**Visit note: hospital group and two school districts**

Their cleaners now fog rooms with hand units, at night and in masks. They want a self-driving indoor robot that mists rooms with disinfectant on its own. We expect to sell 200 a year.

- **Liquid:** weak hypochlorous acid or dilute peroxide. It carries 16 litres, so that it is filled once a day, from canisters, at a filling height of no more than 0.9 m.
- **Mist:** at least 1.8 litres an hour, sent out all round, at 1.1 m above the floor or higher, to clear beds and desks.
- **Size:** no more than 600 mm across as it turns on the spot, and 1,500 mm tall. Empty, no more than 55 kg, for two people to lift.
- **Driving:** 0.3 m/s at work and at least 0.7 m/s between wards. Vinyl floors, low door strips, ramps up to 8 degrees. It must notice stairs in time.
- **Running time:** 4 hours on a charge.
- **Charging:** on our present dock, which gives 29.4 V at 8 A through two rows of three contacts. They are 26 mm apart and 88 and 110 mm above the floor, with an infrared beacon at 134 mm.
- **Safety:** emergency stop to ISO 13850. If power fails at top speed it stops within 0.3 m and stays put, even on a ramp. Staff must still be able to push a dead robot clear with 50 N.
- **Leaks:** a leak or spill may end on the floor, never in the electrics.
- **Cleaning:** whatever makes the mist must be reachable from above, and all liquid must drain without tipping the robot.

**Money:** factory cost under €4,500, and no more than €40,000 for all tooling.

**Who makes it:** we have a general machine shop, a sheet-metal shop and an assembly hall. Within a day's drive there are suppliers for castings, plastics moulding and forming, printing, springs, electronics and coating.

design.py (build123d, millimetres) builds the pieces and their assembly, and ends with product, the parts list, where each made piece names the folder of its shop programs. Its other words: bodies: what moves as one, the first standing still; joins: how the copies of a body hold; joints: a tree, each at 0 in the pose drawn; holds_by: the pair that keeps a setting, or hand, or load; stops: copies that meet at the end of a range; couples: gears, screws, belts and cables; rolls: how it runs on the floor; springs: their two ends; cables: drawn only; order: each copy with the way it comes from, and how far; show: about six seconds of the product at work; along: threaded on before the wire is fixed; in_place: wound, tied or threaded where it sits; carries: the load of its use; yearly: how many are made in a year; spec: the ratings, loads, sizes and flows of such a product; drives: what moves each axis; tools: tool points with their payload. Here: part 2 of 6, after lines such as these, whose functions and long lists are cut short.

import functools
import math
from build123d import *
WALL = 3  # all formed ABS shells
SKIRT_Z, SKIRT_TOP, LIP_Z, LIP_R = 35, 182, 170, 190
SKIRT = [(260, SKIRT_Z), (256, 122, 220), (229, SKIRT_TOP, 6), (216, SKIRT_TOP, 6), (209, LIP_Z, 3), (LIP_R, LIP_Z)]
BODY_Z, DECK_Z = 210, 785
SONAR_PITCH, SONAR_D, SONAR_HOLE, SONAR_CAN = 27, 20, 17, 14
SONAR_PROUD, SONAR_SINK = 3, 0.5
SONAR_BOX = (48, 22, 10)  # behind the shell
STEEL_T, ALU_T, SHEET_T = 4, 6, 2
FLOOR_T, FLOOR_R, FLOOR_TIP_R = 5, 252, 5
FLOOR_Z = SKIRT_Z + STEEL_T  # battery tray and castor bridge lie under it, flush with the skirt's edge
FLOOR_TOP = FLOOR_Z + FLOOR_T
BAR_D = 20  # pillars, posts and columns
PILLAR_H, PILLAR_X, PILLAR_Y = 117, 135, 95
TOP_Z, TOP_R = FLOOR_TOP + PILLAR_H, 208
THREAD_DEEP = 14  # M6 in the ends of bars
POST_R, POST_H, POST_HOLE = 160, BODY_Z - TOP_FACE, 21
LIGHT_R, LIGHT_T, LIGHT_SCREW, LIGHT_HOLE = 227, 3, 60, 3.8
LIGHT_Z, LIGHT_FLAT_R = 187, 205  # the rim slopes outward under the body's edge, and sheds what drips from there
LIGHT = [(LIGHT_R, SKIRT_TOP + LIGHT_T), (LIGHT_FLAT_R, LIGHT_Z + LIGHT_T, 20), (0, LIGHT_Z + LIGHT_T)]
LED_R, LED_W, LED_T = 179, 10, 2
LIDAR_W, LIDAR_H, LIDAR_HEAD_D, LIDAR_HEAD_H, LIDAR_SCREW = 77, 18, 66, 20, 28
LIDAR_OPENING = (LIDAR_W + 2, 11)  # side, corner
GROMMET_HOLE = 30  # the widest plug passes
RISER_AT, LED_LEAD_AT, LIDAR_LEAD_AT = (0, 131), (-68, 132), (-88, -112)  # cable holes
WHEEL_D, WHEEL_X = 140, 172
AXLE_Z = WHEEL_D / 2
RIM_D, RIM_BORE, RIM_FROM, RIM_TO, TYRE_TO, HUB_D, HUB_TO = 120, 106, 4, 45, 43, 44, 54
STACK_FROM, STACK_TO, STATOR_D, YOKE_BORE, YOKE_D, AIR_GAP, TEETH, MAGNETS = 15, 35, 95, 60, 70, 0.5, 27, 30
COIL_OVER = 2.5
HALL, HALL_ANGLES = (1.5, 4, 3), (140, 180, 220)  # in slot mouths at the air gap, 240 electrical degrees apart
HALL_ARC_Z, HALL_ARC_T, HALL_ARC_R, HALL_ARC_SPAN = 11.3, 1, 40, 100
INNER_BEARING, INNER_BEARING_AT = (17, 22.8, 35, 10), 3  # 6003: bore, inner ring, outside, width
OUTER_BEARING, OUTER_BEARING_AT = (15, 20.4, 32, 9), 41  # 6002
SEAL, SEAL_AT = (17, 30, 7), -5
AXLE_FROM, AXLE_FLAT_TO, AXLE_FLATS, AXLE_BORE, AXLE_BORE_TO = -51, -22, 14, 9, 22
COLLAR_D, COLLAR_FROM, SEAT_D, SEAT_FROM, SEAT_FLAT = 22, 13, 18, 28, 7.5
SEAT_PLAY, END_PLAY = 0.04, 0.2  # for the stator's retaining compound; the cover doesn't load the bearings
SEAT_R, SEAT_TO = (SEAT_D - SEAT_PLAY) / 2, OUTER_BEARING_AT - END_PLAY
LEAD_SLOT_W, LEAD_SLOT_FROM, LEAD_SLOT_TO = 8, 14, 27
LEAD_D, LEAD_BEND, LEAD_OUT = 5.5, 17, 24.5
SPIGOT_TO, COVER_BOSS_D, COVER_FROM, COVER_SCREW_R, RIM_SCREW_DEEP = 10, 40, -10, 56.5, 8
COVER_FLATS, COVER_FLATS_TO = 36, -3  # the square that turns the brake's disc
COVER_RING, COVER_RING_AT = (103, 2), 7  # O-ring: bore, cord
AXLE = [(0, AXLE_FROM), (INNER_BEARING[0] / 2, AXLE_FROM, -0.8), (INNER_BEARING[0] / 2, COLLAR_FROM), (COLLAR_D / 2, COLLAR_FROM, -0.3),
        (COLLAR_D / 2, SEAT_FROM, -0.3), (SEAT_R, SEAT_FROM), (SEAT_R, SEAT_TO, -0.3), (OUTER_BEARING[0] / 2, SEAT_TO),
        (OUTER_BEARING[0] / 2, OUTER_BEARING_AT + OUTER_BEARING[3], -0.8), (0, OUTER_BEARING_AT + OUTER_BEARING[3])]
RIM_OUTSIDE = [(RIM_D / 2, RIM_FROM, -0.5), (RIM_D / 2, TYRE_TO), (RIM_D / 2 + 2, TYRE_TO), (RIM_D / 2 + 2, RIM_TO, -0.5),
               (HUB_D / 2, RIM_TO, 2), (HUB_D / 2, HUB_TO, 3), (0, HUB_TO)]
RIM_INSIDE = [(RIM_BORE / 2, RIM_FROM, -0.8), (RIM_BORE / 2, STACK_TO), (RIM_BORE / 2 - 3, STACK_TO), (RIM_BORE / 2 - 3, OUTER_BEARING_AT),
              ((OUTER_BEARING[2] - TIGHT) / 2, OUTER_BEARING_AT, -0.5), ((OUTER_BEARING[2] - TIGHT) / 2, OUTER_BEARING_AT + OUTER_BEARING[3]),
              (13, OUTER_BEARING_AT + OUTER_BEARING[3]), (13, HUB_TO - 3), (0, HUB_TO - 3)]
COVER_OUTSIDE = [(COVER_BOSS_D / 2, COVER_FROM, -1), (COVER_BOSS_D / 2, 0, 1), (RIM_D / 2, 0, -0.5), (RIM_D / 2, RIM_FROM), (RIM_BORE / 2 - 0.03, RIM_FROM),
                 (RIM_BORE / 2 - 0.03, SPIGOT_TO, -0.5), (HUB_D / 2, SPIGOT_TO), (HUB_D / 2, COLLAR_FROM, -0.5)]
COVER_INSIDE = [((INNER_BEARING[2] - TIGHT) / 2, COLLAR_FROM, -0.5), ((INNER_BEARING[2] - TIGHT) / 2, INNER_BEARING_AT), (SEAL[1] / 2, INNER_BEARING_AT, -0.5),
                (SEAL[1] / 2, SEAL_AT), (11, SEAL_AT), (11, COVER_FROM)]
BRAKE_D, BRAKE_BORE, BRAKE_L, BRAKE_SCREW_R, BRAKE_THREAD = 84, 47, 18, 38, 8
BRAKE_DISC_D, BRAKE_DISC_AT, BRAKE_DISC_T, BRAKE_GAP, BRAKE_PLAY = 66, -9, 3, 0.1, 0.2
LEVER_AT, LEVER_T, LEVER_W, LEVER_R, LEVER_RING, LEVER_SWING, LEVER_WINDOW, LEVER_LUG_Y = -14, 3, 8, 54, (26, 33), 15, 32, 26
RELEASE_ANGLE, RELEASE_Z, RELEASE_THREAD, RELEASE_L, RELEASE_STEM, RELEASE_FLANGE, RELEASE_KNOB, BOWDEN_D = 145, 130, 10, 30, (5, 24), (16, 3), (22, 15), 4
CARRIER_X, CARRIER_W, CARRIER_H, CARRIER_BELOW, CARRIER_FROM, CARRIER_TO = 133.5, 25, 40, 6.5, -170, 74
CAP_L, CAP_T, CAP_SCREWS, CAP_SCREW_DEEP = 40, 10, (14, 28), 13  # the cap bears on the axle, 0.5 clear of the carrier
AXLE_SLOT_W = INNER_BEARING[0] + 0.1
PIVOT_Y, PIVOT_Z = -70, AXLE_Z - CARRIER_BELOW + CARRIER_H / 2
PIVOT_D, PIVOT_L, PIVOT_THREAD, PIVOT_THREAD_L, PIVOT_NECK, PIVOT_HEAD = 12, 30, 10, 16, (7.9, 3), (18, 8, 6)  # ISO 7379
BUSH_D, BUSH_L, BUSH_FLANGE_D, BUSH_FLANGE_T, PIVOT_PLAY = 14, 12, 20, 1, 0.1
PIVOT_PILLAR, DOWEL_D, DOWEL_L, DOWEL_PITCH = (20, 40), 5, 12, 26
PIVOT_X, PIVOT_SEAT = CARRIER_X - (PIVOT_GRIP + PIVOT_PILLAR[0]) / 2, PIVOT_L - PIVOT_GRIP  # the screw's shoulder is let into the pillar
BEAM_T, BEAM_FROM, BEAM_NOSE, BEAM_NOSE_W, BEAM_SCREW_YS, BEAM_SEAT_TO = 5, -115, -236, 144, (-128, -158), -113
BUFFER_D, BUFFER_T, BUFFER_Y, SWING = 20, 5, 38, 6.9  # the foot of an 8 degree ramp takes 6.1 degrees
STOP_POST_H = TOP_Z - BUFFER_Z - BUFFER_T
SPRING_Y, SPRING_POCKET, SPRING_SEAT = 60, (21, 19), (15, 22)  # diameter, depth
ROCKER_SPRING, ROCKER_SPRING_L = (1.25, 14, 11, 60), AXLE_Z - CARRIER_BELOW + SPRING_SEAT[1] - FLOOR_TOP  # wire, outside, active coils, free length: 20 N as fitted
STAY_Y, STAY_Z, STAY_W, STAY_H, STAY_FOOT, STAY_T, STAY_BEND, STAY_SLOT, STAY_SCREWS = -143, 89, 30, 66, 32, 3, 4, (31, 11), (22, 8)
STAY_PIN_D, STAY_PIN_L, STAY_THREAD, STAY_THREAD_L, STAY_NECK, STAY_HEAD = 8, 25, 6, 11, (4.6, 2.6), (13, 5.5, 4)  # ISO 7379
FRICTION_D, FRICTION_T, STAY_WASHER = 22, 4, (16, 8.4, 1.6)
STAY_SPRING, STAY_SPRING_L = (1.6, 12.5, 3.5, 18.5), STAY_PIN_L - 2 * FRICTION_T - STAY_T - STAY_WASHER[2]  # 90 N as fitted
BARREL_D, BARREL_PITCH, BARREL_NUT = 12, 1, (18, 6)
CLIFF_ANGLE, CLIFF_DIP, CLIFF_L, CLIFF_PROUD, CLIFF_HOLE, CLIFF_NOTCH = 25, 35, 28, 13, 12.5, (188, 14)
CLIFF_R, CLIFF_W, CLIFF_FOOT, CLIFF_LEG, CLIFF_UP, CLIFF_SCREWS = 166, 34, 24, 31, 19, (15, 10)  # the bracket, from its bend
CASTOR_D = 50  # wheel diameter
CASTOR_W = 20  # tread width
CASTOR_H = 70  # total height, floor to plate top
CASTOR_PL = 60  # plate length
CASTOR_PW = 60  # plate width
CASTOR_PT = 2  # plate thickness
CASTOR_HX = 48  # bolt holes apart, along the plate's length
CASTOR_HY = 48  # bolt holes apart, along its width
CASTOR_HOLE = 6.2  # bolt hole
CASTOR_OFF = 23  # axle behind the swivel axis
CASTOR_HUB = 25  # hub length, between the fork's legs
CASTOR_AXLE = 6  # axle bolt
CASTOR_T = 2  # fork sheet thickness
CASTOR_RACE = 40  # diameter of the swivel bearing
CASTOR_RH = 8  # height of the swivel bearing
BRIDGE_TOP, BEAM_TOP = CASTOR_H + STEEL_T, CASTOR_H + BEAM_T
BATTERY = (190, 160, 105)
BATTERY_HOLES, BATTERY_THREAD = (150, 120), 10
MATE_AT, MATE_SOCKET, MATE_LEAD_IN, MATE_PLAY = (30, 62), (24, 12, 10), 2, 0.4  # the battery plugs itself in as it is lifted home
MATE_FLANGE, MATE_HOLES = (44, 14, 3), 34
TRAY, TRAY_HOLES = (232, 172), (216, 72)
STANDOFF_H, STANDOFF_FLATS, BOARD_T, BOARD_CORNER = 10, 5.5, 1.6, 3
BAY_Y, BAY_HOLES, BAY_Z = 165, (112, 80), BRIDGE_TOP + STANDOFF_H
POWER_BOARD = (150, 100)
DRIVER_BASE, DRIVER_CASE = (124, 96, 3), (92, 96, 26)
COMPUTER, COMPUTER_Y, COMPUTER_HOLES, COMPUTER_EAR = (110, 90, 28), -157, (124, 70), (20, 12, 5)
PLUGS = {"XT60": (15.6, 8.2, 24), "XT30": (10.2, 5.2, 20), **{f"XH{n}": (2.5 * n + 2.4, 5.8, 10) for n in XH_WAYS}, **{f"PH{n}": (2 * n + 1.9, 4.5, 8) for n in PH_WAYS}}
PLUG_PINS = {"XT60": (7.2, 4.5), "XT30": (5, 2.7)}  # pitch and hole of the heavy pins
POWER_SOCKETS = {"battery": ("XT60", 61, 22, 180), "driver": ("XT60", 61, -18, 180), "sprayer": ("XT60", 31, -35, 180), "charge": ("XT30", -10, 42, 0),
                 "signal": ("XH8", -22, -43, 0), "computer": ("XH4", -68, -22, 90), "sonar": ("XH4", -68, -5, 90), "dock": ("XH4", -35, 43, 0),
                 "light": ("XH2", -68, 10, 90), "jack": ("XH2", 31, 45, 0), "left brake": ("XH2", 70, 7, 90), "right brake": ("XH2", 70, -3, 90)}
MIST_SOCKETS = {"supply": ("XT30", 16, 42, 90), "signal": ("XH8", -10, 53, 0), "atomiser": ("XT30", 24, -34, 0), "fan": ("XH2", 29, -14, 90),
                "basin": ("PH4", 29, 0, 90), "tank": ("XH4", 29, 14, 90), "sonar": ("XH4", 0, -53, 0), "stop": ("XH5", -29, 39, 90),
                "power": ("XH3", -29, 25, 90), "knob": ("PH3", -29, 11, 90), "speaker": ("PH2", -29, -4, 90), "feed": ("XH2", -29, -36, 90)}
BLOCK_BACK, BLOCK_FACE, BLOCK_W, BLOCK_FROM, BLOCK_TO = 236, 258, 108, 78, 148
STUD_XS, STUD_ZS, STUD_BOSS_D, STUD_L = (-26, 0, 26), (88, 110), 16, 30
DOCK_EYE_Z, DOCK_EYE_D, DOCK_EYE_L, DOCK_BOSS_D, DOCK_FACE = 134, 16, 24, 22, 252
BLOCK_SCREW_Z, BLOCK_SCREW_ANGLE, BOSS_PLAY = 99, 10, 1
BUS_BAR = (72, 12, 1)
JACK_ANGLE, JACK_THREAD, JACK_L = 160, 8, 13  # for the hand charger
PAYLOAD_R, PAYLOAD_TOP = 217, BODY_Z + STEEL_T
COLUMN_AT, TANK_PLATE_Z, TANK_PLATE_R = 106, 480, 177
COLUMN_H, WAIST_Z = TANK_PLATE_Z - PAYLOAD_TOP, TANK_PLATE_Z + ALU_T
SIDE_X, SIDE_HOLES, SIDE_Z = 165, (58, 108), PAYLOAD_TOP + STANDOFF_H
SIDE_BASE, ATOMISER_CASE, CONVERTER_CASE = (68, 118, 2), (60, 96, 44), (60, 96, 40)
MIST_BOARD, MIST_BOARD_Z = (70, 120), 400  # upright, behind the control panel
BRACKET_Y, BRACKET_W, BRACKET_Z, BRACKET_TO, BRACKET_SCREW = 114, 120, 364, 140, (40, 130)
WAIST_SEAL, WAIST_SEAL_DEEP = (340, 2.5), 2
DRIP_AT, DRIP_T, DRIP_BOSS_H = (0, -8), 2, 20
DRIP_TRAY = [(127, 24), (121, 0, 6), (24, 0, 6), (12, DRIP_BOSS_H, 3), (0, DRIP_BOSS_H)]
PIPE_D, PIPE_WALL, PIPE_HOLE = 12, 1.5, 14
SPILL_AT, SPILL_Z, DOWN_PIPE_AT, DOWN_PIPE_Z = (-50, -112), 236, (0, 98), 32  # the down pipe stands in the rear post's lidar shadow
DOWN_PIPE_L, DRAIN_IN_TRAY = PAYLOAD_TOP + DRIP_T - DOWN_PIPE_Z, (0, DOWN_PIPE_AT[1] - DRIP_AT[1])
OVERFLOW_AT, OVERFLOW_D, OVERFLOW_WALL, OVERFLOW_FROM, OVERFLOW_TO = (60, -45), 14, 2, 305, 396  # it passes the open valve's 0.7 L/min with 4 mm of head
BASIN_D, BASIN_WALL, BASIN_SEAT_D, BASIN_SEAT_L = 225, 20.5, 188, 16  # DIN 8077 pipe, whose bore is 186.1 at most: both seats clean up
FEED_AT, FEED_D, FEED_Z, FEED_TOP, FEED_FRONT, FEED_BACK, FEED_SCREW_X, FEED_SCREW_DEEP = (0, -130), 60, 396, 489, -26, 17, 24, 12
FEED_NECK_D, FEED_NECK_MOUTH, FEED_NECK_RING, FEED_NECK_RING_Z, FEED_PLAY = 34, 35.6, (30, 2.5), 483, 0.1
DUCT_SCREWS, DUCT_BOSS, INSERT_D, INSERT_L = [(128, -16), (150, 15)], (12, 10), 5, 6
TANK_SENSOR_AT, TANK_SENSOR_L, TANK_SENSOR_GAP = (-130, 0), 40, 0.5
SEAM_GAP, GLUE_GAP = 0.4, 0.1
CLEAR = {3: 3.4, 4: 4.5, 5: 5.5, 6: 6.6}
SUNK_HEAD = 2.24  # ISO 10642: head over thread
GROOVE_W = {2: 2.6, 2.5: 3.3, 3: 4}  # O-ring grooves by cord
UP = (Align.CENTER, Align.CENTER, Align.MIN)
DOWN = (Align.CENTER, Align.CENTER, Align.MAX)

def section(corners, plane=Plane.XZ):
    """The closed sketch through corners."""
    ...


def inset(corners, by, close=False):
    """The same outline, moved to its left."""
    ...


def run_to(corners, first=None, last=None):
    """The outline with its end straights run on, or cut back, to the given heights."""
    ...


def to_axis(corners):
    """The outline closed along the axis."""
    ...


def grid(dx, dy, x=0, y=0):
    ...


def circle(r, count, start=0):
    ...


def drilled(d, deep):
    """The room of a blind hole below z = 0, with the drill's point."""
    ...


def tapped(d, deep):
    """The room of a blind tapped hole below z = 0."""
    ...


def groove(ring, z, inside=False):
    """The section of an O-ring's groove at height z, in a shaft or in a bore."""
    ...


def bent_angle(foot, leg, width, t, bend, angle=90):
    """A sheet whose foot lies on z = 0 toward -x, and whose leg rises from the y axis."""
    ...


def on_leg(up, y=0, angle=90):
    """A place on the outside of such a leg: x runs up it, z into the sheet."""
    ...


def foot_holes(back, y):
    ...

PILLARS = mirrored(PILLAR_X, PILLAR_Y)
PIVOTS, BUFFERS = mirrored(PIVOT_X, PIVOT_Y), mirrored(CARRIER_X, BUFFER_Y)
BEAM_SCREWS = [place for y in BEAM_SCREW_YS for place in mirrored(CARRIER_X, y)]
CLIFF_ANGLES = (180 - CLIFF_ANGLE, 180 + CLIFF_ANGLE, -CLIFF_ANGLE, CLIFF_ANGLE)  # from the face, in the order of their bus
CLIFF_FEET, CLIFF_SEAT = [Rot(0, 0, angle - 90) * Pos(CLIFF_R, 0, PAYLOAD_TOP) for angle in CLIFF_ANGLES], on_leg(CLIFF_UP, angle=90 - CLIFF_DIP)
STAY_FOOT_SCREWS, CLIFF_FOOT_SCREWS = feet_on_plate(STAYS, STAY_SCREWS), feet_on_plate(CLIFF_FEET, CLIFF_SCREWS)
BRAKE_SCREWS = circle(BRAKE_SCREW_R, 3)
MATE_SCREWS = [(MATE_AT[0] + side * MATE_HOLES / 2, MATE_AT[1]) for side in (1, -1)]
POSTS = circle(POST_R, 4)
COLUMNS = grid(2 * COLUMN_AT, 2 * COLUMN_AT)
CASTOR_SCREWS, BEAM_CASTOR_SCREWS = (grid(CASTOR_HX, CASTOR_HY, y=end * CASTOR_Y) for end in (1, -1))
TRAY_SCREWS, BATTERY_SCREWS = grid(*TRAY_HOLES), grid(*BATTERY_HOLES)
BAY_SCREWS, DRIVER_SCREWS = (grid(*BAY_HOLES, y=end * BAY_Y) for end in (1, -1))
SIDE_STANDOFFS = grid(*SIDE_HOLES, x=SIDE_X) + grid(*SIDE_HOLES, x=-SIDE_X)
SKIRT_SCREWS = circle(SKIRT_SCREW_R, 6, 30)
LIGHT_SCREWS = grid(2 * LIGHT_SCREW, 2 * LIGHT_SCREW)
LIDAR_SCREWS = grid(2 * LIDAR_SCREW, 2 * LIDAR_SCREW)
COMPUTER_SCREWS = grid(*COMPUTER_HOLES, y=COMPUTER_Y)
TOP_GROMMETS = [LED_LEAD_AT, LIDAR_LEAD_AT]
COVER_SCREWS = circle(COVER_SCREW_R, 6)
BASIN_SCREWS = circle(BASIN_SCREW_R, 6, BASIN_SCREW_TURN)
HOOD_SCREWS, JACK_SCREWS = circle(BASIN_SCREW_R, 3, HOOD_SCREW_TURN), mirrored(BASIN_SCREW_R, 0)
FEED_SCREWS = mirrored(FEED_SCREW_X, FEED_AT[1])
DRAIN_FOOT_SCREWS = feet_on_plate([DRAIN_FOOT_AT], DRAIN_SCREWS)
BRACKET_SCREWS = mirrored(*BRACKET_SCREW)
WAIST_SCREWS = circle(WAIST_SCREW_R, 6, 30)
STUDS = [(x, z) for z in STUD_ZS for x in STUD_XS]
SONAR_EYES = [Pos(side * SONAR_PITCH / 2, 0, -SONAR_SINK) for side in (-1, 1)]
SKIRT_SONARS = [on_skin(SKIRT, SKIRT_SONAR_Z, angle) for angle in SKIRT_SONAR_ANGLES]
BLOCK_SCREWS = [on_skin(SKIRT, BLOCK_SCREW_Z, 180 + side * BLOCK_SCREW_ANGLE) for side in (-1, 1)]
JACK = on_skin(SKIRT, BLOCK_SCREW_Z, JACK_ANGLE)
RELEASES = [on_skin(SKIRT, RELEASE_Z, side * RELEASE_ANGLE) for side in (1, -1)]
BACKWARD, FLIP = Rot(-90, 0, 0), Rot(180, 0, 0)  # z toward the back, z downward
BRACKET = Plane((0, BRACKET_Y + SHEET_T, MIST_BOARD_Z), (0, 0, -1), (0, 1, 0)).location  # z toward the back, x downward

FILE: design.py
def spacer_bar(length):
    """A round bar with M6 in both ends."""
    with BuildPart() as bar:
        Cylinder(BAR_D / 2, length, align=UP)
        chamfer(bar.edges().filter_by(GeomType.CIRCLE), 0.5)
        with Locations(Pos(0, 0, length), Rot(180, 0, 0)):
            add(tapped(6, THREAD_DEEP), mode=Mode.SUBTRACT)
    return bar.part


def make_pillar():
    return spacer_bar(PILLAR_H)


def make_slot_post():
    return spacer_bar(POST_H)


def make_column():
    return spacer_bar(COLUMN_H)


def make_top_plate():
    with BuildPart() as plate:
        Cylinder(TOP_R, ALU_T, align=UP)
        with Locations(*PILLARS, *PIVOTS, *BUFFERS, *POSTS):
            Hole(CLEAR[6] / 2)
        with Locations(DOWN_PIPE_AT):
            Hole(PIPE_HOLE / 2)
        with Locations(RISER_AT, *TOP_GROMMETS):
            Hole(GROMMET_HOLE / 2)
        with Locations(*LIDAR_SCREWS):
            Hole(CLEAR[3] / 2)
        with Locations(*SKIRT_SCREWS):  # M4
            Hole(4 / 2)
        with Locations(*LIGHT_SCREWS, *COMPUTER_SCREWS, *MATE_SCREWS):  # M3
            Hole(3 / 2)
    return plate.part


def make_battery_tray():
    with BuildPart() as tray:
        with BuildSketch():
            RectangleRounded(*TRAY, 10)
        extrude(amount=STEEL_T)
        with Locations(*[Pos(x, y) * FLIP for x, y in TRAY_SCREWS + BATTERY_SCREWS]):
            CounterSinkHole(CLEAR[5] / 2, SUNK_HEAD * 5 / 2, counter_sink_angle=90)
    return tray.part


# ======== Rocker

def make_pivot_pillar():
    """The pivot is on its +x face."""
    with BuildPart() as pillar:
        Box(*PIVOT_PILLAR, PILLAR_H, align=UP)
        with Locations(Pos(PIVOT_PILLAR[0] / 2, 0, PIVOT_Z - FLOOR_TOP) * Rot(0, 90, 0)):  # M10, behind a seat for the shoulder
            CounterBoreHole(PIVOT_THREAD / 2, PIVOT_D / 2, PIVOT_SEAT)
            Cone(PIVOT_D / 2, PIVOT_D / 2 + 0.5, 0.5, align=DOWN, mode=Mode.SUBTRACT)
        with Locations(Pos(0, 0, PILLAR_H), FLIP):
            add(tapped(6, THREAD_DEEP), mode=Mode.SUBTRACT)
        with Locations(*[Pos(0, side * DOWEL_PITCH / 2) * FLIP for side in (1, -1)]):
            add(drilled(DOWEL_D, DOWEL_L - FLOOR_T + 2), mode=Mode.SUBTRACT)
    return pillar.part


def make_stop_post():
    with BuildPart() as post:
        Cylinder(BAR_D / 2, STOP_POST_H, align=UP)
        chamfer(post.edges().filter_by(GeomType.CIRCLE), 0.5)
        with Locations((0, 0, STOP_POST_H)):
            add(tapped(6, THREAD_DEEP), mode=Mode.SUBTRACT)
    return post.part


def make_buffer():
    with BuildPart() as buffer:
        Cylinder(BUFFER_D / 2, BUFFER_T, align=UP)
    return buffer.part


def make_carrier():
    """About the axle's axis, which runs along x. Axle and beam enter from below."""
    seat = BEAM_TOP - AXLE_Z
    with BuildPart() as carrier:
        with Locations((0, (CARRIER_FROM + CARRIER_TO) / 2, -CARRIER_BELOW)):
            Box(CARRIER_W, CARRIER_TO - CARRIER_FROM, CARRIER_H, align=UP)
        with Locations((0, 0, AXLE_FLATS / 2)):
            Box(CARRIER_W, AXLE_SLOT_W, AXLE_FLATS, align=DOWN, mode=Mode.SUBTRACT)
        with Locations((0, (CARRIER_FROM + BEAM_SEAT_TO) / 2, seat)):
            Box(CARRIER_W, BEAM_SEAT_TO - CARRIER_FROM, CARRIER_H, align=DOWN, mode=Mode.SUBTRACT)
        with Locations(*[Pos(side * CARRIER_W / 2, PIVOT_Y, PIVOT_Z - AXLE_Z) * Rot(0, side * 90, 0) for side in (1, -1)]):
            CounterSinkHole(BUSH_D / 2, BUSH_D / 2 + 0.5, counter_sink_angle=90)
        with Locations(*[Pos(x, y, -CARRIER_BELOW) * FLIP for x, y in grid(*CAP_SCREWS)]):
            add(tapped(5, CAP_SCREW_DEEP), mode=Mode.SUBTRACT)
        with Locations(*[Pos(0, y, seat) * FLIP for y in BEAM_SCREW_YS]):
            add(tapped(6, THREAD_DEEP), mode=Mode.SUBTRACT)
        with Locations((0, SPRING_Y, -CARRIER_BELOW)):  # the spring leans in its pocket as the rocker swings
            for d, deep in (SPRING_POCKET, SPRING_SEAT):
                Cylinder(d / 2, deep, align=UP, mode=Mode.SUBTRACT)
        with Locations(Pos(0, STAY_Y, STAY_Z - AXLE_Z) * Rot(0, 90, 0)):  # M6 from both sides, for the left or the right stay
            Hole(STAY_THREAD / 2)
    return carrier.part


def make_rocker_beam():
    """The wheel driver lies flat on it, and is cooled by it."""
    side = [(CARRIER_X + CARRIER_W / 2, BEAM_FROM, 3), (CARRIER_X + CARRIER_W / 2, CARRIER_FROM, 6), (BEAM_NOSE_W / 2, BEAM_NOSE, 6)]
    with BuildPart() as beam:
        extrude(section(side + [(-x, *rest) for x, *rest in side[::-1]], Plane.XY), amount=BEAM_T, dir=(0, 0, 1))
        with Locations(*BEAM_SCREWS):
            Hole(CLEAR[6] / 2)
        with Locations(*[(x, y, BEAM_T) for x, y in BEAM_CASTOR_SCREWS]):
            CounterSinkHole(CLEAR[6] / 2, SUNK_HEAD * 6 / 2, counter_sink_angle=90)
        with Locations(*DRIVER_SCREWS):  # M3
            Hole(3 / 2)
    return beam.part


def shoulder_screw(d, length, thread_d, thread_l, neck, head):
    """Its shoulder stands on z = 0."""
    (head_d, height, key), (neck_d, neck_l) = head, neck
    return socket_screw([(0, length + height), (head_d / 2, length + height, -0.7), (head_d / 2, length), (d / 2, length), (d / 2, 0, -0.4), (neck_d / 2, 0), (neck_d / 2, -neck_l),
                         (thread_d / 2, -neck_l), *shank(thread_d, thread_l)], key, 0.6 * height)


def make_pivot_screw():
    return shoulder_screw(PIVOT_D, PIVOT_L, PIVOT_THREAD, PIVOT_THREAD_L, PIVOT_NECK, PIVOT_HEAD)


def make_stay_pin():
    return shoulder_screw(STAY_PIN_D, STAY_PIN_L, STAY_THREAD, STAY_THREAD_L, STAY_NECK, STAY_HEAD)


def make_stay_blade():
    """It stands on the floor plate; the carrier's pin runs in its slot, between two friction washers."""
    with BuildPart() as blade:
        add(bent_angle(STAY_FOOT, STAY_H, STAY_W, STAY_T, STAY_BEND))
        with BuildSketch(Plane(on_leg(STAY_Z - FLOOR_TOP))):
            SlotOverall(*STAY_SLOT)
        extrude(amount=STAY_T, mode=Mode.SUBTRACT)
        with Locations(*foot_holes(*STAY_SCREWS)):
            Hole(CLEAR[5] / 2)
    return blade.part


def make_friction_washer():
    return washer(FRICTION_D, STAY_PIN_D + 0.1, FRICTION_T)


def make_rocker_spring():
    return tube(ROCKER_SPRING[1], ROCKER_SPRING[0], ROCKER_SPRING_L)


def make_stay_spring():
    return tube(STAY_SPRING[1], STAY_SPRING[0], STAY_SPRING_L)


def make_axle_cap():
    with BuildPart() as cap:
        Box(CARRIER_W, CAP_L, CAP_T, align=UP)
        with Locations(*grid(*CAP_SCREWS)):
            Hole(CLEAR[5] / 2)
    return cap.part


def make_bush():
    with BuildPart() as bush:
        revolve(section([(PIVOT_D / 2 + 0.03, BUSH_FLANGE_T, -0.3), (BUSH_FLANGE_D / 2, BUSH_FLANGE_T), (BUSH_FLANGE_D / 2, 0), (BUSH_D / 2, 0),
                         (BUSH_D / 2, BUSH_FLANGE_T - BUSH_L, -0.4), (PIVOT_D / 2 + 0.03, BUSH_FLANGE_T - BUSH_L)]), Axis.Z)
    return bush.part


# ======== Hub motor

def make_axle():
    """The lead slot and the stator's flat face -x, which is upward in the robot."""
    with BuildPart() as axle:
        revolve(section(AXLE), Axis.Z)
        with Locations(Pos(0, 0, AXLE_FROM) * Rot(180, 0, 0)):
            add(drilled(AXLE_BORE, AXLE_BORE_TO - AXLE_FROM), mode=Mode.SUBTRACT)
            Cone(AXLE_BORE / 2 - 0.5, AXLE_BORE / 2 + 0.5, 1, align=DOWN, mode=Mode.SUBTRACT)
        with Locations(*[(side * (AXLE_FLATS / 2 + 5), 0, AXLE_FROM) for side in (-1, 1)]):
            Box(10, COLLAR_D, AXLE_FLAT_TO - AXLE_FROM, align=UP, mode=Mode.SUBTRACT)
        with Locations((SEAT_PLAY - SEAT_FLAT - 5, 0, SEAT_FROM)):
            Box(10, COLLAR_D, SEAT_TO - SEAT_FROM, align=UP, mode=Mode.SUBTRACT)
        with BuildSketch(Plane.YZ):
            with Locations((0, (LEAD_SLOT_FROM + LEAD_SLOT_TO) / 2)):
                SlotOverall(LEAD_SLOT_TO - LEAD_SLOT_FROM, LEAD_SLOT_W, rotation=90)
        extrude(amount=-COLLAR_D, mode=Mode.SUBTRACT)
    return axle.part


def make_lead_potting():
    """Poured round the motor's lead: it seals the axle, grips the lead and keeps it off the steel."""
    film = 0.05
    with BuildPart() as potting:
        with BuildSketch(Plane.YZ):
            with Locations((0, (LEAD_SLOT_FROM + LEAD_SLOT_TO) / 2)):
                SlotOverall(LEAD_SLOT_TO - LEAD_SLOT_FROM - film, LEAD_SLOT_W - film, rotation=90)
        extrude(amount=-COLLAR_D)
        Cylinder(COLLAR_D / 2, HUB_TO, align=UP, mode=Mode.INTERSECT)
        with Locations((0, 0, AXLE_FROM)):
            Cylinder((AXLE_BORE - film) / 2, AXLE_BORE_TO - AXLE_FROM, align=UP)
            Cylinder(LEAD_D / 2, LEAD_OUT - LEAD_BEND - AXLE_FROM, align=UP, mode=Mode.SUBTRACT)
        with BuildSketch(Plane.XY.offset(LEAD_OUT - LEAD_BEND)):
            Circle(LEAD_D / 2)
        revolve(axis=Axis((-LEAD_BEND, 0, LEAD_OUT - LEAD_BEND), (0, -1, 0)), revolution_arc=90, mode=Mode.SUBTRACT)
    return potting.part


def make_wheel_rim():
    with BuildPart() as rim:
        revolve(section(RIM_OUTSIDE + RIM_INSIDE[::-1]), Axis.Z)
        with Locations(*[Pos(x, y, RIM_FROM) * Rot(180, 0, 0) for x, y in COVER_SCREWS]):
            add(tapped(3, RIM_SCREW_DEEP), mode=Mode.SUBTRACT)
    return rim.part


def make_wheel_cover():
    with BuildPart() as cover:
        revolve(section(COVER_OUTSIDE + COVER_INSIDE), Axis.Z)
        revolve(groove(COVER_RING, COVER_RING_AT), Axis.Z, mode=Mode.SUBTRACT)
        with Locations(*COVER_SCREWS):
            Hole(CLEAR[3] / 2)
        with BuildSketch(Plane.XY.offset(COVER_FROM)):
            Circle(COVER_BOSS_D)
            Rectangle(COVER_FLATS, COVER_FLATS, mode=Mode.SUBTRACT)
        extrude(amount=COVER_FLATS_TO - COVER_FROM, mode=Mode.SUBTRACT)
    return cover.part


def make_brake_plate():
    """Keyed on the axle's flats, between their shoulder and the carrier."""
    with BuildPart() as plate:
        Cylinder(BRAKE_D / 2 + 2, STEEL_T, align=UP)
        with BuildSketch():
            Circle((INNER_BEARING[0] + BRAKE_PLAY) / 2)
            Rectangle(AXLE_FLATS + BRAKE_PLAY, BRAKE_D, mode=Mode.INTERSECT)
        extrude(amount=STEEL_T, mode=Mode.SUBTRACT)
        with Locations(*[Pos(x, y) * FLIP for x, y in BRAKE_SCREWS]):
            CounterSinkHole(CLEAR[4] / 2, SUNK_HEAD * 4 / 2, counter_sink_angle=90)
    return plate.part


def make_brake_body():
    """Magnet, springs, armature and end plate, drawn released."""
    with BuildPart() as body:
        with Locations((0, 0, AXLE_FLAT_TO)):
            Cylinder(BRAKE_D / 2, BRAKE_L, align=UP)
            Hole(BRAKE_BORE / 2)
        with BuildSketch(Plane.XY.offset(BRAKE_DISC_AT - BRAKE_GAP)):  # the disc's room, between three spacers
            Circle(BRAKE_D / 2)
            with Locations(*BRAKE_SCREWS):
                Circle(3.5, mode=Mode.SUBTRACT)
        extrude(amount=BRAKE_DISC_T + 2 * BRAKE_GAP, mode=Mode.SUBTRACT)
        with Locations(*[(x, y, AXLE_FLAT_TO) for x, y in BRAKE_SCREWS]):  # M4
            Cylinder(4 / 2, BRAKE_THREAD, align=UP, mode=Mode.SUBTRACT)
        with BuildSketch(Plane.XY.offset(LEVER_AT - BRAKE_GAP)):  # the lever's room
            Circle(LEVER_RING[1] + BRAKE_PLAY)
            Rectangle(BRAKE_D, LEVER_WINDOW, align=(Align.MAX, Align.CENTER))
            Circle(LEVER_RING[0] - BRAKE_GAP, mode=Mode.SUBTRACT)
        extrude(amount=LEVER_T + 2 * BRAKE_GAP, mode=Mode.SUBTRACT)
        with Locations(*[Pos(-LEVER_R, side * LEVER_LUG_Y, LEVER_AT + LEVER_T / 2) * Rot(90, 0, 0) for side in (1, -1)]):  # lugs for the cable's sheath, left-hand or right-hand
            with Locations((-BOWDEN_D, 0)):
                Box(LEVER_R - LEVER_LUG_Y, BOWDEN_D + 2.5, 4, align=(Align.MIN, Align.CENTER, Align.CENTER))
            Cylinder(BOWDEN_D / 2, 4, mode=Mode.SUBTRACT)
    return body.part

def make_brake_lever():
    with BuildPart() as lever:
        with BuildSketch(Plane.XY.offset(LEVER_AT)):
            Circle(LEVER_RING[1])
            with Locations((-LEVER_R / 2, 0)):
                SlotCenterToCenter(LEVER_R, LEVER_W)
            Circle(LEVER_RING[0], mode=Mode.SUBTRACT)
        extrude(amount=LEVER_T)
    return lever.part


def make_release_bush():
    """The skirt's outside is z = 0."""
    (flange, flange_t), bore = RELEASE_FLANGE, RELEASE_STEM[0] / 2 + 0.05
    with BuildPart() as bush:
        revolve(section([(bore, flange_t), (flange / 2, flange_t, -0.8), (flange / 2, 0), (RELEASE_THREAD / 2, 0), (RELEASE_THREAD / 2, -RELEASE_THREAD), (4, -RELEASE_THREAD),
                         (4, -RELEASE_L, -0.5), (bore, -RELEASE_L)]), Axis.Z)
    return bush.part


def make_release_knob():
    (stem, stem_l), (d, top), seat = RELEASE_STEM, RELEASE_KNOB, RELEASE_FLANGE[1]
    with BuildPart() as knob:
        revolve(section([(0, top), (d / 2, top, 2), (d / 2, top - 4, 1), (stem, top - 5, 2), (stem, seat), (stem / 2, seat), (stem / 2, -stem_l), (0, -stem_l)]), Axis.Z)
    return knob.part


def make_brake_disc():
    with BuildPart() as disc:
        with BuildSketch(Plane.XY.offset(BRAKE_DISC_AT)):
            Circle(BRAKE_DISC_D / 2)
            RectangleRounded(COVER_FLATS + BRAKE_PLAY, COVER_FLATS + BRAKE_PLAY, 4, mode=Mode.SUBTRACT)
        extrude(amount=BRAKE_DISC_T)
    return disc.part


def make_tyre():
    middle = (RIM_FROM + TYRE_TO) / 2
    with BuildPart() as tyre:
        revolve(section([(RIM_D / 2, RIM_FROM), (WHEEL_D / 2, RIM_FROM, 7), (WHEEL_D / 2, TYRE_TO, 7), (RIM_D / 2, TYRE_TO)]), Axis.Z)
        with Locations((0, 0, middle - 6), (0, 0, middle + 6)):  # tread grooves
            Torus(WHEEL_D / 2, 1.2, mode=Mode.SUBTRACT)
    return tyre.part


def make_stator_core():
    with BuildPart() as core:
        with BuildSketch(Plane.XY.offset(STACK_FROM)):
            Circle(STATOR_D / 2)
            Circle(STATOR_D / 2 - 2, mode=Mode.SUBTRACT)
            with PolarLocations(STATOR_D / 2 - 1, TEETH, start_angle=180 / TEETH):
                Rectangle(4, 2, mode=Mode.SUBTRACT)  # slot mouths
            with PolarLocations((STATOR_D + YOKE_D) / 4 - 1, TEETH):
                Rectangle((STATOR_D - YOKE_D) / 2, 4)
            Circle(YOKE_D / 2)
            Circle(YOKE_BORE / 2, mode=Mode.SUBTRACT)
        extrude(amount=STACK_TO - STACK_FROM)
        with Locations(*[Rot(0, 0, angle) * Pos(STATOR_D / 2, 0, STACK_FROM) for angle in HALL_ANGLES]):  # notches for the Hall switches
            Box(2 * HALL[0], *HALL[1:], align=UP, mode=Mode.SUBTRACT)
        hub_to = OUTER_BEARING_AT - 0.5
        revolve(section([(0, SEAT_FROM), (13, SEAT_FROM), (13, STACK_TO - 4), (YOKE_BORE / 2, STACK_TO - 4), (YOKE_BORE / 2, STACK_TO), (13, STACK_TO),
                         (13, hub_to - 2), (11, hub_to), (0, hub_to)]), Axis.Z)
        with BuildSketch():  # D-shaped bore
            Circle(SEAT_D / 2)
            with Locations((-SEAT_FLAT - 5, 0)):
                Rectangle(10, SEAT_D, mode=Mode.SUBTRACT)
        extrude(amount=HUB_TO, mode=Mode.SUBTRACT)
        with Locations((4 - YOKE_BORE / 2, 0, STACK_TO - 4)):  # terminal block for the three phases
            Box(6, 12, 12, align=DOWN)
    return core.part


def make_stator_winding():
    reach = (STATOR_D - YOKE_D) / 2 - 3
    with BuildPart() as winding:
        with BuildSketch(Plane.YZ.offset(YOKE_D / 2 + 0.4)) as turns:
            with Locations((0, (STACK_FROM + STACK_TO) / 2)):
                RectangleRounded(7.8, STACK_TO - STACK_FROM + 2 * COIL_OVER, 3)
                Rectangle(4, STACK_TO - STACK_FROM, mode=Mode.SUBTRACT)
        coil = extrude(amount=reach, mode=Mode.PRIVATE)
        with PolarLocations(0, TEETH):
            add(coil)
        revolve(section([(YOKE_D / 2 - 2, STACK_TO), (YOKE_D / 2 + 1.5, STACK_TO), (YOKE_D / 2 + 1.5, STACK_TO + 2), (YOKE_D / 2 - 2, STACK_TO + 2)]), Axis.Z)  # links between the coils
    return winding.part


def make_magnet_ring():
    bore = STATOR_D / 2 + AIR_GAP
    with BuildPart() as ring:
        with BuildSketch(Plane.XY.offset(STACK_FROM)):
            Circle(RIM_BORE / 2 - 0.02)
            Circle(bore, mode=Mode.SUBTRACT)
            with PolarLocations(bore, MAGNETS):
                Rectangle(5, 1, mode=Mode.SUBTRACT)  # gaps between the magnets
        extrude(amount=STACK_TO - STACK_FROM)
    return ring.part


def make_hall_board():
    """Its arc holds three Hall switches at the rotor's magnets; its disc holds the chip that reads the encoder ring."""
    arc_top, rim = HALL_ARC_Z + HALL_ARC_T, STATOR_D / 2 - 0.1
    with BuildPart() as board:
        with BuildSketch(Plane.XY.offset(STACK_FROM)):
            Circle(YOKE_BORE / 2 - 0.03)
            Circle(COLLAR_D / 2 + 4, mode=Mode.SUBTRACT)
        extrude(amount=BOARD_T)
        with Locations((HUB_D / 2 + 1.5, 0, STACK_FROM)):
            Box(4, 5, 1.2, align=DOWN)
        with BuildSketch(Plane.XY.offset(HALL_ARC_Z)):
            SlotArc(CenterArc((0, 0), (HALL_ARC_R + rim) / 2, HALL_ANGLES[1] - HALL_ARC_SPAN / 2, HALL_ARC_SPAN), rim - HALL_ARC_R)
            with Locations((3 - YOKE_BORE / 2, 0)):
                Rectangle(HALL_ARC_R - YOKE_BORE / 2 + 5, 8, align=(Align.MAX, Align.CENTER))
        extrude(amount=HALL_ARC_T)
        with Locations((2 - YOKE_BORE / 2, 0, arc_top)):  # pins from the arc to the disc
            Box(2, 8, STACK_FROM - arc_top, align=UP)
        with Locations(*[Rot(0, 0, angle) * Pos((STATOR_D - HALL[0]) / 2, 0, arc_top) for angle in HALL_ANGLES]):
            Box(0.5, 3, STACK_FROM - arc_top, align=UP)
            with Locations((0, 0, STACK_FROM - arc_top)):
                Box(*HALL, align=UP)
    return board.part


def make_encoder_ring():
    with BuildPart() as ring:
        with Locations((0, 0, SPIGOT_TO)):
            Cylinder(HUB_D / 2 + 3, COLLAR_FROM - SPIGOT_TO, align=UP)
        Hole(HUB_D / 2 + 0.03)
    return ring.part


def make_bearing_inner(size):
    bore, race, _, width = size
    with BuildPart() as ring:
        revolve(section([(bore / 2, 0, -0.3), (race / 2, 0), (race / 2, width), (bore / 2, width, -0.3)]), Axis.Z)
    return ring.part


def make_bearing_outer(size):
    _, race, outside, width = size
    shield, land = race / 2 + 0.05, outside / 2 - 2
    with BuildPart() as ring:
        revolve(section([(shield, 0.3), (land, 0.3), (land, 0), (outside / 2, 0, -0.3), (outside / 2, width, -0.3), (land, width), (land, width - 0.3), (shield, width - 0.3)]), Axis.Z)
    return ring.part


def make_shaft_seal():
    shaft, outside, width = SEAL[0] / 2, SEAL[1] / 2, SEAL[2]
    with BuildPart() as seal:
        revolve(section([(shaft + 1, 0), (outside, 0, -0.4), (outside, width), (outside - 1.5, width), (outside - 1.5, 1.8), (shaft + 2.4, 1.8),
                         (shaft + 2.4, width - 1), (shaft + 0.8, width - 1), (shaft, width - 2.4), (shaft + 1, 2.5)]), Axis.Z)
    return seal.part


# ======== Castor: the plate's top is z = 0, the wheel trails at -x

def make_castor_plate():
    with BuildPart() as plate:
        with Locations((0, 0, -CASTOR_PT / 2)):
            Box(CASTOR_PL, CASTOR_PW, CASTOR_PT)
        fillet(plate.edges().filter_by(Axis.Z), 2.5 * CASTOR_PT)
        with GridLocations(CASTOR_HX, CASTOR_HY, 2, 2):
            Hole(CASTOR_HOLE / 2)
        with Locations((0, 0, -CASTOR_PT)):  # upper ball race
            Cone(0.36 * CASTOR_RACE, 0.46 * CASTOR_RACE, 0.45 * CASTOR_RH, rotation=(180, 0, 0), align=UP)
        floor = CASTOR_PT + CASTOR_RH + CASTOR_T
        Cylinder(CASTOR_AXLE / 2 + 1, floor + 0.2, align=DOWN)  # king pin, riveted under the fork
        with Locations((0, 0, -floor - 0.2)):
            Cone(0.8 * CASTOR_AXLE + 1, 0.6 * CASTOR_AXLE, 0.3 * CASTOR_AXLE, rotation=(180, 0, 0), align=UP)
        Cylinder(0.8 * CASTOR_AXLE, CASTOR_PT, mode=Mode.SUBTRACT)  # the pin's head lies sunk in the plate
    return plate.part


def make_castor_fork():
    top, axle = -CASTOR_PT - CASTOR_RH, CASTOR_D / 2 - CASTOR_H
    with BuildPart() as fork:
        with BuildSketch(Plane.YZ):  # bent sheet: a crown and two legs
            with Locations((0, top - CASTOR_H)):
                RectangleRounded(CASTOR_HUB + 2 * CASTOR_T, 2 * CASTOR_H, 2.5 * CASTOR_T)
                RectangleRounded(CASTOR_HUB, 2 * CASTOR_H - 2 * CASTOR_T, 1.5 * CASTOR_T, mode=Mode.SUBTRACT)
        extrude(amount=2 * CASTOR_D, both=True)
        with BuildSketch(Plane.XZ):  # outline from the side
            with Locations((-CASTOR_OFF, axle)):
                Circle(1.3 * CASTOR_AXLE)
            with Locations((0, top - CASTOR_RH / 2)):
                Rectangle(CASTOR_RACE, CASTOR_RH)
            make_hull()
        extrude(amount=CASTOR_D, both=True, mode=Mode.INTERSECT)
        with Locations((0, 0, top)):  # lower ball race
            Cone(CASTOR_RACE / 2, 0.46 * CASTOR_RACE, 0.5 * CASTOR_RH, align=UP)
        with Locations((0, 0, top)):
            Cylinder(CASTOR_AXLE / 2 + 1.1, 3 * CASTOR_RH, mode=Mode.SUBTRACT)
        with Locations(Location((-CASTOR_OFF, 0, axle), (90, 0, 0))):
            Cylinder(CASTOR_AXLE / 2, CASTOR_HUB + 2 * CASTOR_T + 1.6 * CASTOR_AXLE)
        for side in (-1, 1):  # bolt head and nut
            with BuildSketch(Plane((-CASTOR_OFF, side * (CASTOR_HUB / 2 + CASTOR_T), axle), (1, 0, 0), (0, side, 0))):
                RegularPolygon(0.8 * CASTOR_AXLE, 6, major_radius=False)
            extrude(amount=0.65 * CASTOR_AXLE)
    return fork.part


def make_castor_wheel():
    with BuildPart() as wheel:
        with Locations(Location((-CASTOR_OFF, 0, CASTOR_D / 2 - CASTOR_H), (90, 0, 0))):
            Cylinder(CASTOR_D / 2, CASTOR_W)
        fillet(wheel.edges().filter_by(GeomType.CIRCLE), 0.16 * CASTOR_W)
        for side in (-1, 1):
            with Locations(Location((-CASTOR_OFF, side * CASTOR_W / 2, CASTOR_D / 2 - CASTOR_H), (90, 0, 0))):
                Cylinder(0.38 * CASTOR_D, 0.06 * CASTOR_W, mode=Mode.SUBTRACT)  # the rim lies in from the tread
                Cylinder(0.33 * CASTOR_D, 0.6 * CASTOR_W, mode=Mode.SUBTRACT)
        with Locations(Location((-CASTOR_OFF, 0, CASTOR_D / 2 - CASTOR_H), (90, 0, 0))):
            Cylinder(0.9 * CASTOR_AXLE + 2, CASTOR_HUB - 0.4)
            Cylinder(CASTOR_AXLE / 2 + 0.1, 2 * CASTOR_HUB, mode=Mode.SUBTRACT)
    return wheel.part


# ======== Skirt and lidar slot

def make_skirt():
    with BuildPart() as skirt:
        revolve(section(SKIRT + run_to(inset(SKIRT, WALL), SKIRT_Z)[::-1]), Axis.Z)
        with Locations(*[pair * eye for pair in SKIRT_SONARS for eye in SONAR_EYES]):
            Cylinder(SONAR_HOLE / 2, 4 * WALL, mode=Mode.SUBTRACT)
        with Locations(*[(x, y, LIP_Z) for x, y in SKIRT_SCREWS]):
            Cylinder(CLEAR[4] / 2, 3 * WALL, mode=Mode.SUBTRACT)
        with Locations(*[Pos(x, BLOCK_FACE, z) * BACKWARD for x, z in STUDS]):
            Cylinder((STUD_BOSS_D + BOSS_PLAY) / 2, 30, mode=Mode.SUBTRACT)
        with Locations(Pos(0, DOCK_FACE, DOCK_EYE_Z) * BACKWARD):
            Cylinder((DOCK_BOSS_D + BOSS_PLAY) / 2, 30, mode=Mode.SUBTRACT)
        with Locations(*BLOCK_SCREWS):
            Cylinder(4 / 2, 4 * WALL, mode=Mode.SUBTRACT)
        with Locations(JACK):
            Cylinder(JACK_THREAD / 2 + 0.1, 4 * WALL, mode=Mode.SUBTRACT)
        with Locations(*RELEASES):
            Cylinder(RELEASE_THREAD / 2 + 0.1, 4 * WALL, mode=Mode.SUBTRACT)
    return skirt.part


def make_light_plate():
    outline = run_to(LIGHT, SKIRT_TOP)
    with BuildPart() as plate:
        revolve(section(outline + inset(outline, LIGHT_T)[::-1]), Axis.Z)
        Cylinder(LIGHT_R, BODY_Z, align=UP, mode=Mode.INTERSECT)
        with BuildSketch(Plane.XY.offset(LIGHT_Z)):
            RectangleRounded(LIDAR_OPENING[0], *LIDAR_OPENING)
            with Locations(*POSTS):
                Circle(POST_HOLE / 2)
            with Locations(RISER_AT):
                Circle(GROMMET_HOLE / 2)
            with Locations(DOWN_PIPE_AT):
                Circle(PIPE_HOLE / 2)
            with Locations(*LIGHT_SCREWS):
                Circle(LIGHT_HOLE / 2)
        extrude(amount=LIGHT_T, mode=Mode.SUBTRACT)
    return plate.part


def make_led_strip():
    with BuildPart() as strip:
        with BuildSketch():
            Circle(LED_R + LED_W / 2)
            Circle(LED_R - LED_W / 2, mode=Mode.SUBTRACT)
        extrude(amount=LED_T / 2)
        with PolarLocations(LED_R, 36, start_angle=5):
            Box(5, 5, LED_T, align=UP)
        with Locations((0, LED_R, 0)):  # lead socket
            Box(10, 8, 9, align=UP)
    return strip.part


def make_lidar_base():
    with BuildPart() as base:
        with BuildSketch():
            RectangleRounded(LIDAR_W, LIDAR_W, 10)
        extrude(amount=LIDAR_H)
        chamfer(base.edges().group_by(Axis.Z)[-1], 1)
        Cylinder(6, LIDAR_H + 10, align=UP)  # spindle
        with Locations(*LIDAR_SCREWS):  # M3
            Cylinder(3 / 2, 6, align=UP, mode=Mode.SUBTRACT)
    return base.part


def make_lidar_head():
    with BuildPart() as head:
        revolve(section([(6.05, 0), (LIDAR_HEAD_D / 2, 0), (LIDAR_HEAD_D / 2 - 1, LIDAR_HEAD_H, 3), (0, LIDAR_HEAD_H), (0, 9.7), (6.05, 9.7)]), Axis.Z)
        with Locations(*[Pos(x, -LIDAR_HEAD_D / 2, 12.5) * Rot(90, 0, 0) for x in (-9, 9)]):  # laser and receiver lenses
            Cylinder(5.5, 12, mode=Mode.SUBTRACT)
    return head.part


def make_sonar_sleeve():
    can, neck, flange = SONAR_CAN / 2 - 0.2, SONAR_HOLE / 2, SONAR_D / 2
    with BuildPart() as sleeve:
        revolve(section([(can, SONAR_PROUD), (flange, SONAR_PROUD, 1), (flange, 0), (neck, 0), (neck, -WALL), (flange, -WALL), (neck, -WALL - 2.5), (can, -WALL - 2.5)]), Axis.Z)
    return sleeve.part


def make_sonar():
    back = -SONAR_SINK - WALL - 2.5
    with BuildPart() as sonar:
        with BuildSketch(Plane.XY.offset(back)):
            RectangleRounded(*SONAR_BOX[:2], 4)
        extrude(amount=-SONAR_BOX[2])
        with Locations(*[(side * SONAR_PITCH / 2, 0, back) for side in (-1, 1)]):  # sender and receiver
            Cylinder(SONAR_CAN / 2, SONAR_PROUD - SONAR_SINK - back, align=UP)
        chamfer(sonar.edges().group_by(Axis.Z)[-1], 0.5)
    return sonar.part


def make_charging_block():
    with BuildPart() as block:
        with BuildSketch(Plane.XZ.offset(-BLOCK_BACK)):
            with Locations((0, BLOCK_SCREW_Z)):
                RectangleRounded(BLOCK_W, 2 * (BLOCK_SCREW_Z - BLOCK_FROM), 6)
            with Locations((0, (BLOCK_SCREW_Z + BLOCK_TO) / 2)):
                SlotOverall(BLOCK_TO - BLOCK_SCREW_Z, DOCK_BOSS_D + 6, rotation=90)
        extrude(amount=BLOCK_BACK - BLOCK_FACE)
        revolve(section(to_axis(inset(SKIRT, WALL))), Axis.Z, mode=Mode.INTERSECT)  # the face lies against the skirt
        with Locations(*[Pos(x, BLOCK_BACK, z) * BACKWARD for x, z in STUDS]):
            Cylinder(STUD_BOSS_D / 2, BLOCK_FACE - BLOCK_BACK, align=UP)
            Cylinder(CLEAR[5] / 2, BLOCK_FACE - BLOCK_BACK, align=UP, mode=Mode.SUBTRACT)
        with Locations(*[Pos(x, BLOCK_FACE, z) * BACKWARD for x, z in STUDS]):  # for the studs' square necks
            Box(5.8, 5.8, 4.5, align=DOWN, mode=Mode.SUBTRACT)
        with Locations(Pos(0, BLOCK_BACK, DOCK_EYE_Z) * BACKWARD):
            Cylinder(DOCK_BOSS_D / 2, DOCK_FACE - BLOCK_BACK, align=UP)
            Cylinder(DOCK_EYE_D / 2 + 0.1, DOCK_FACE - BLOCK_BACK, align=UP, mode=Mode.SUBTRACT)
        with Locations(*BLOCK_SCREWS):
            Cylinder(2.8 / 2, 30, align=DOWN, mode=Mode.SUBTRACT)
    return block.part


def make_charging_stud():
    with BuildPart() as stud:  # DIN 603 M5
        revolve(section([(0, 3.3), (3.5, 3.3, 6), (6.75, 0.8), (6.75, 0), (2.5, 0), (2.5, -STUD_L, -0.6), (0, -STUD_L)]), Axis.Z)
        Box(5.4, 5.4, 4, align=DOWN)
    return stud.part


def make_bus_bar():
    with BuildPart() as bar:
        with BuildSketch():
            RectangleRounded(*BUS_BAR[:2], 3)
            with Locations(*[(x, 0) for x in STUD_XS]):
                Circle(CLEAR[5] / 2, mode=Mode.SUBTRACT)
        extrude(amount=BUS_BAR[2])
    return bar.part


def make_dock_eye():
    with BuildPart() as eye:
        revolve(section([(0, 2), (DOCK_BOSS_D / 2 - 1, 2, 1), (DOCK_BOSS_D / 2 - 1, 0), (DOCK_EYE_D / 2, 0), (DOCK_EYE_D / 2, -DOCK_EYE_L, -0.5), (0, -DOCK_EYE_L)]), Axis.Z)
    return eye.part


def make_charging_jack():
    with BuildPart() as jack:
        revolve(section([(2.85, 2), (5, 2), (5, 0), (JACK_THREAD / 2, 0), (JACK_THREAD / 2, -8), (3.25, -8), (3.25, -JACK_L), (0, -JACK_L), (0, 0), (1, 0), (1, -7), (2.85, -7)]), Axis.Z)
    return jack.part


def barrel_sensor(length):
    """M12 x 1 all along; its face is z = 0."""
    with BuildPart() as sensor:
        Cylinder(BARREL_D / 2, length, align=UP)
        chamfer(sensor.edges().filter_by(GeomType.CIRCLE), 0.6)
    return sensor.part


def make_cliff_sensor():
    return barrel_sensor(CLIFF_L)


def make_cliff_bracket():
    with BuildPart() as bracket:
        add(bent_angle(CLIFF_FOOT, CLIFF_LEG, CLIFF_W, SHEET_T, SHEET_T, 90 - CLIFF_DIP))
        with Locations(CLIFF_SEAT):
            Cylinder(CLIFF_HOLE / 2, SHEET_T, align=UP, mode=Mode.SUBTRACT)
        with Locations(*foot_holes(*CLIFF_SCREWS)):
            Hole(CLEAR[4] / 2)
    return bracket.part


def make_tank_sensor():
    return barrel_sensor(TANK_SENSOR_L)


# ======== Electrics

def make_battery():
    with BuildPart() as battery:
        Box(*BATTERY, align=UP)
        fillet(battery.edges(), 3)
        with Locations((*MATE_AT, BATTERY[2])):  # socket, with a lead-in
            Box(*MATE_SOCKET, align=DOWN, mode=Mode.SUBTRACT)
        chamfer(battery.faces().sort_by(Axis.Z)[-1].inner_wires()[0].edges(), MATE_LEAD_IN)
        with Locations(*BATTERY_SCREWS):  # blind M5 bushes in the steel case
            Cylinder(5 / 2, BATTERY_THREAD, align=UP, mode=Mode.SUBTRACT)
    return battery.part


def make_battery_plug():
    """It hangs from its flange, whose top is z = 0."""
    reach = TOP_Z - FLOOR_Z - BATTERY[2]
    with BuildPart() as plug:
        Box(MATE_SOCKET[0] - MATE_PLAY, MATE_SOCKET[1] - MATE_PLAY, reach + MATE_SOCKET[2] - 1, align=DOWN)
        chamfer(plug.edges().group_by(Axis.Z)[0], MATE_LEAD_IN)
        Box(MATE_SOCKET[0] + 2, MATE_FLANGE[1], reach - 1, align=DOWN)
        Box(*MATE_FLANGE, align=DOWN)
        with GridLocations(MATE_HOLES, 0, 2, 1):
            Hole(CLEAR[3] / 2)
    return plug.part


def bare_board(size, holes, table):
    with BuildPart() as board:
        with BuildSketch():
            RectangleRounded(*size, BOARD_CORNER)
            with Locations(*grid(*holes)):
                Circle(3.2 / 2, mode=Mode.SUBTRACT)
            for kind, x, y, angle in table.values():
                if kind in PLUG_PINS:
                    pitch, hole = PLUG_PINS[kind]
                    with Locations(*[(x + dx, y + dy) for dx, dy in circle(pitch / 2, 2, angle)]):
                        Circle(hole / 2, mode=Mode.SUBTRACT)
        extrude(amount=BOARD_T)
    return board.part


def make_power_board():
    return bare_board(POWER_BOARD, BAY_HOLES, POWER_SOCKETS)


def make_mist_board():
    return bare_board(MIST_BOARD, SIDE_HOLES, MIST_SOCKETS)


def make_plug(kind):
    """A keyed board socket with its plug in it."""
    length, width, height = PLUGS[kind]
    key = -width / 4
    with BuildPart() as plug:
        extrude(section([(length / 2, width / 2), (-length / 2, width / 2, key), (-length / 2, -width / 2, key), (length / 2, -width / 2)], Plane.XY), amount=0.7 * height, dir=(0, 0, 1))
        Box(length - 2.4, width - 1.2, height, align=UP)
        if kind in PLUG_PINS:
            pitch, hole = PLUG_PINS[kind]
            with GridLocations(pitch, 0, 2, 1):
                Cylinder(hole / 2 - 0.1, BOARD_T + 1, align=DOWN)
    return plug.part


def make_wheel_driver():
    with BuildPart() as driver:
        with BuildSketch():
            RectangleRounded(*DRIVER_BASE[:2], 4)
            with Locations(*grid(*BAY_HOLES)):
                Circle(CLEAR[3] / 2, mode=Mode.SUBTRACT)
        extrude(amount=DRIVER_BASE[2])
        with Locations((0, 0, DRIVER_BASE[2])):
            Box(*DRIVER_CASE, align=UP)
            with GridLocations(DRIVER_CASE[0] + 14, 30, 2, 2):  # motor, supply and bus terminals
                Box(14, 26, 14, align=UP)
        with Locations((0, 0, DRIVER_BASE[2] + DRIVER_CASE[2])):
            with GridLocations(8, 0, 10, 1):  # cooling grooves
                Box(4, DRIVER_CASE[1], 5, align=DOWN, mode=Mode.SUBTRACT)
    return driver.part


def make_computer():
    """It hangs from its four ears, whose tops are z = 0."""
    bottom = -COMPUTER_EAR[2] - COMPUTER[2]
    with BuildPart() as computer:
        with BuildSketch(Plane.XY.offset(bottom)):
            RectangleRounded(*COMPUTER[:2], 5)
        extrude(amount=COMPUTER[2])
        with Locations((0, 0, bottom)):
            with GridLocations(0, 8, 1, 10):  # cooling grooves
                Box(COMPUTER[0], 4, 5, align=UP, mode=Mode.SUBTRACT)
        with Locations(*grid(COMPUTER_HOLES[0] - COMPUTER_EAR[0] / 2, COMPUTER_HOLES[1])):
            Box(*COMPUTER_EAR, align=DOWN)
        with Locations(*grid(*COMPUTER_HOLES)):
            Hole(CLEAR[3] / 2)
        with Locations((-COMPUTER[0] / 2, 0, bottom + 16)):
            with GridLocations(0, 28, 1, 3):  # plugs for lidar, supply and wheel driver
                Box(8, 14, 8)
        with Locations(Pos(40, -COMPUTER[1] / 2, bottom + 18) * Rot(90, 0, 0)):  # Wi-Fi aerial
            Cylinder(4, 14, align=UP)
            with Locations(Pos(5, 0, 14) * Rot(0, -90, 0)):
                Cone(4.5, 3.5, 85, align=UP)
    return computer.part


def side_unit(case, fins, plugs):
    """A finned case on a base plate, with plugs toward -x."""
    with BuildPart() as box:
        with BuildSketch():
            RectangleRounded(*SIDE_BASE[:2], 3)
            with Locations(*grid(*SIDE_HOLES)):
                Circle(CLEAR[3] / 2, mode=Mode.SUBTRACT)
        extrude(amount=SIDE_BASE[2])
        with Locations((0, 0, SIDE_BASE[2])):
            Box(*case, align=UP)
            with GridLocations(7, 0, 9, 1):
                Box(2, case[1], case[2] + fins, align=UP)
        with Locations((-case[0] / 2, 0, case[2] - 6)):
            with GridLocations(0, 18, 1, plugs):
                Box(8, 12, 9)
    return box.part


def make_atomiser_driver():
    return side_unit(ATOMISER_CASE, 30, 5)


def make_converter():
    return side_unit(CONVERTER_CASE, 10, 2)


# ======== Sprayer frame

def make_payload_plate():
    with BuildPart() as plate:
        Cylinder(PAYLOAD_R, STEEL_T, align=UP)
        with Locations(*POSTS, *COLUMNS):
            Hole(CLEAR[6] / 2)
        with Locations(RISER_AT):
            Hole(GROMMET_HOLE / 2)
        with Locations(DOWN_PIPE_AT):
            Hole(PIPE_HOLE / 2)
        with Locations(*SIDE_STANDOFFS, DRIP_AT):  # M3
            Hole(3 / 2)
        with Locations(*CLIFF_FOOT_SCREWS, *DRAIN_FOOT_SCREWS):  # M4
            Hole(4 / 2)
        with BuildSketch():  # the cliff sensors look through these notches
            with Locations(*[Rot(0, 0, angle - 90) * Pos(PAYLOAD_R, 0) for angle in CLIFF_ANGLES]):
                SlotOverall(2 * (PAYLOAD_R - CLIFF_NOTCH[0]), CLIFF_NOTCH[1])
        extrude(amount=STEEL_T, mode=Mode.SUBTRACT)
    return plate.part


def make_tank_plate():
    with BuildPart() as plate:
        Cylinder(TANK_PLATE_R, ALU_T, align=UP)
        Hole(BASIN_SEAT_D / 2 + 0.5)
        with BuildSketch(Plane.XY.offset(ALU_T)):  # groove for the seal under the waist ring
            Circle((sum(WAIST_SEAL) + GROOVE_W[WAIST_SEAL[1]]) / 2)
            Circle((sum(WAIST_SEAL) - GROOVE_W[WAIST_SEAL[1]]) / 2, mode=Mode.SUBTRACT)
        extrude(amount=-WAIST_SEAL_DEEP, mode=Mode.SUBTRACT)
        with Locations(SPILL_AT):
            Hole((PIPE_D + GLUE_GAP) / 2)
        with Locations(TANK_SENSOR_AT):  # M12 x 1
            Hole(BARREL_D / 2)
        with Locations(Pos(*FEED_AT) * FLIP):
            CounterSinkHole(FEED_NECK_D / 2, FEED_NECK_MOUTH / 2, counter_sink_angle=90)
        for d, places in ((6, COLUMNS), (5, BASIN_SCREWS), (4, DUCT_SCREWS + FEED_SCREWS)):
            with Locations(*[(x, y, ALU_T) for x, y in places]):
                CounterSinkHole(CLEAR[d] / 2, SUNK_HEAD * d / 2, counter_sink_angle=90)
        with Locations(*WAIST_SCREWS, *HOOD_SCREWS, *BRACKET_SCREWS):  # M4
            Hole(4 / 2)
    return plate.part


def make_board_bracket():
    back = [(BRACKET_Y, BRACKET_Z), (BRACKET_Y, TANK_PLATE_Z, 2 * SHEET_T), (BRACKET_TO, TANK_PLATE_Z)]
    with BuildPart() as bracket:
        extrude(section(back + inset(back, -SHEET_T)[::-1], Plane.YZ), amount=BRACKET_W / 2, both=True)
        with Locations(*[(x, y, TANK_PLATE_Z) for x, y in BRACKET_SCREWS]):
            Hole(CLEAR[4] / 2)
        with Locations(*[BRACKET * Pos(x, y) for x, y in grid(*SIDE_HOLES)]):  # M3
            Hole(3 / 2)
    return bracket.part


def make_drip_tray():
    with BuildPart() as tray:
        revolve(section(DRIP_TRAY + run_to(inset(DRIP_TRAY, -DRIP_T), DRIP_TRAY[0][1])[::-1]), Axis.Z)
        Hole(CLEAR[3] / 2)
        with Locations(DRAIN_IN_TRAY):
            Hole(PIPE_D / 2)
    return tray.part


def tube(d, wall, length):
    with BuildPart() as pipe:
        Cylinder(d / 2, length, align=UP)
        Hole(d / 2 - wall)
    return pipe.part


def washer(d, bore, t):
    return tube(d, (d - bore) / 2, t)


def make_down_pipe():
    return tube(PIPE_D, PIPE_WALL, DOWN_PIPE_L)


def make_spill_pipe():
    return tube(PIPE_D, PIPE_WALL, WAIST_Z - SPILL_Z)


def make_overflow_pipe():
    return tube(OVERFLOW_D, OVERFLOW_WALL, OVERFLOW_TO - OVERFLOW_FROM)
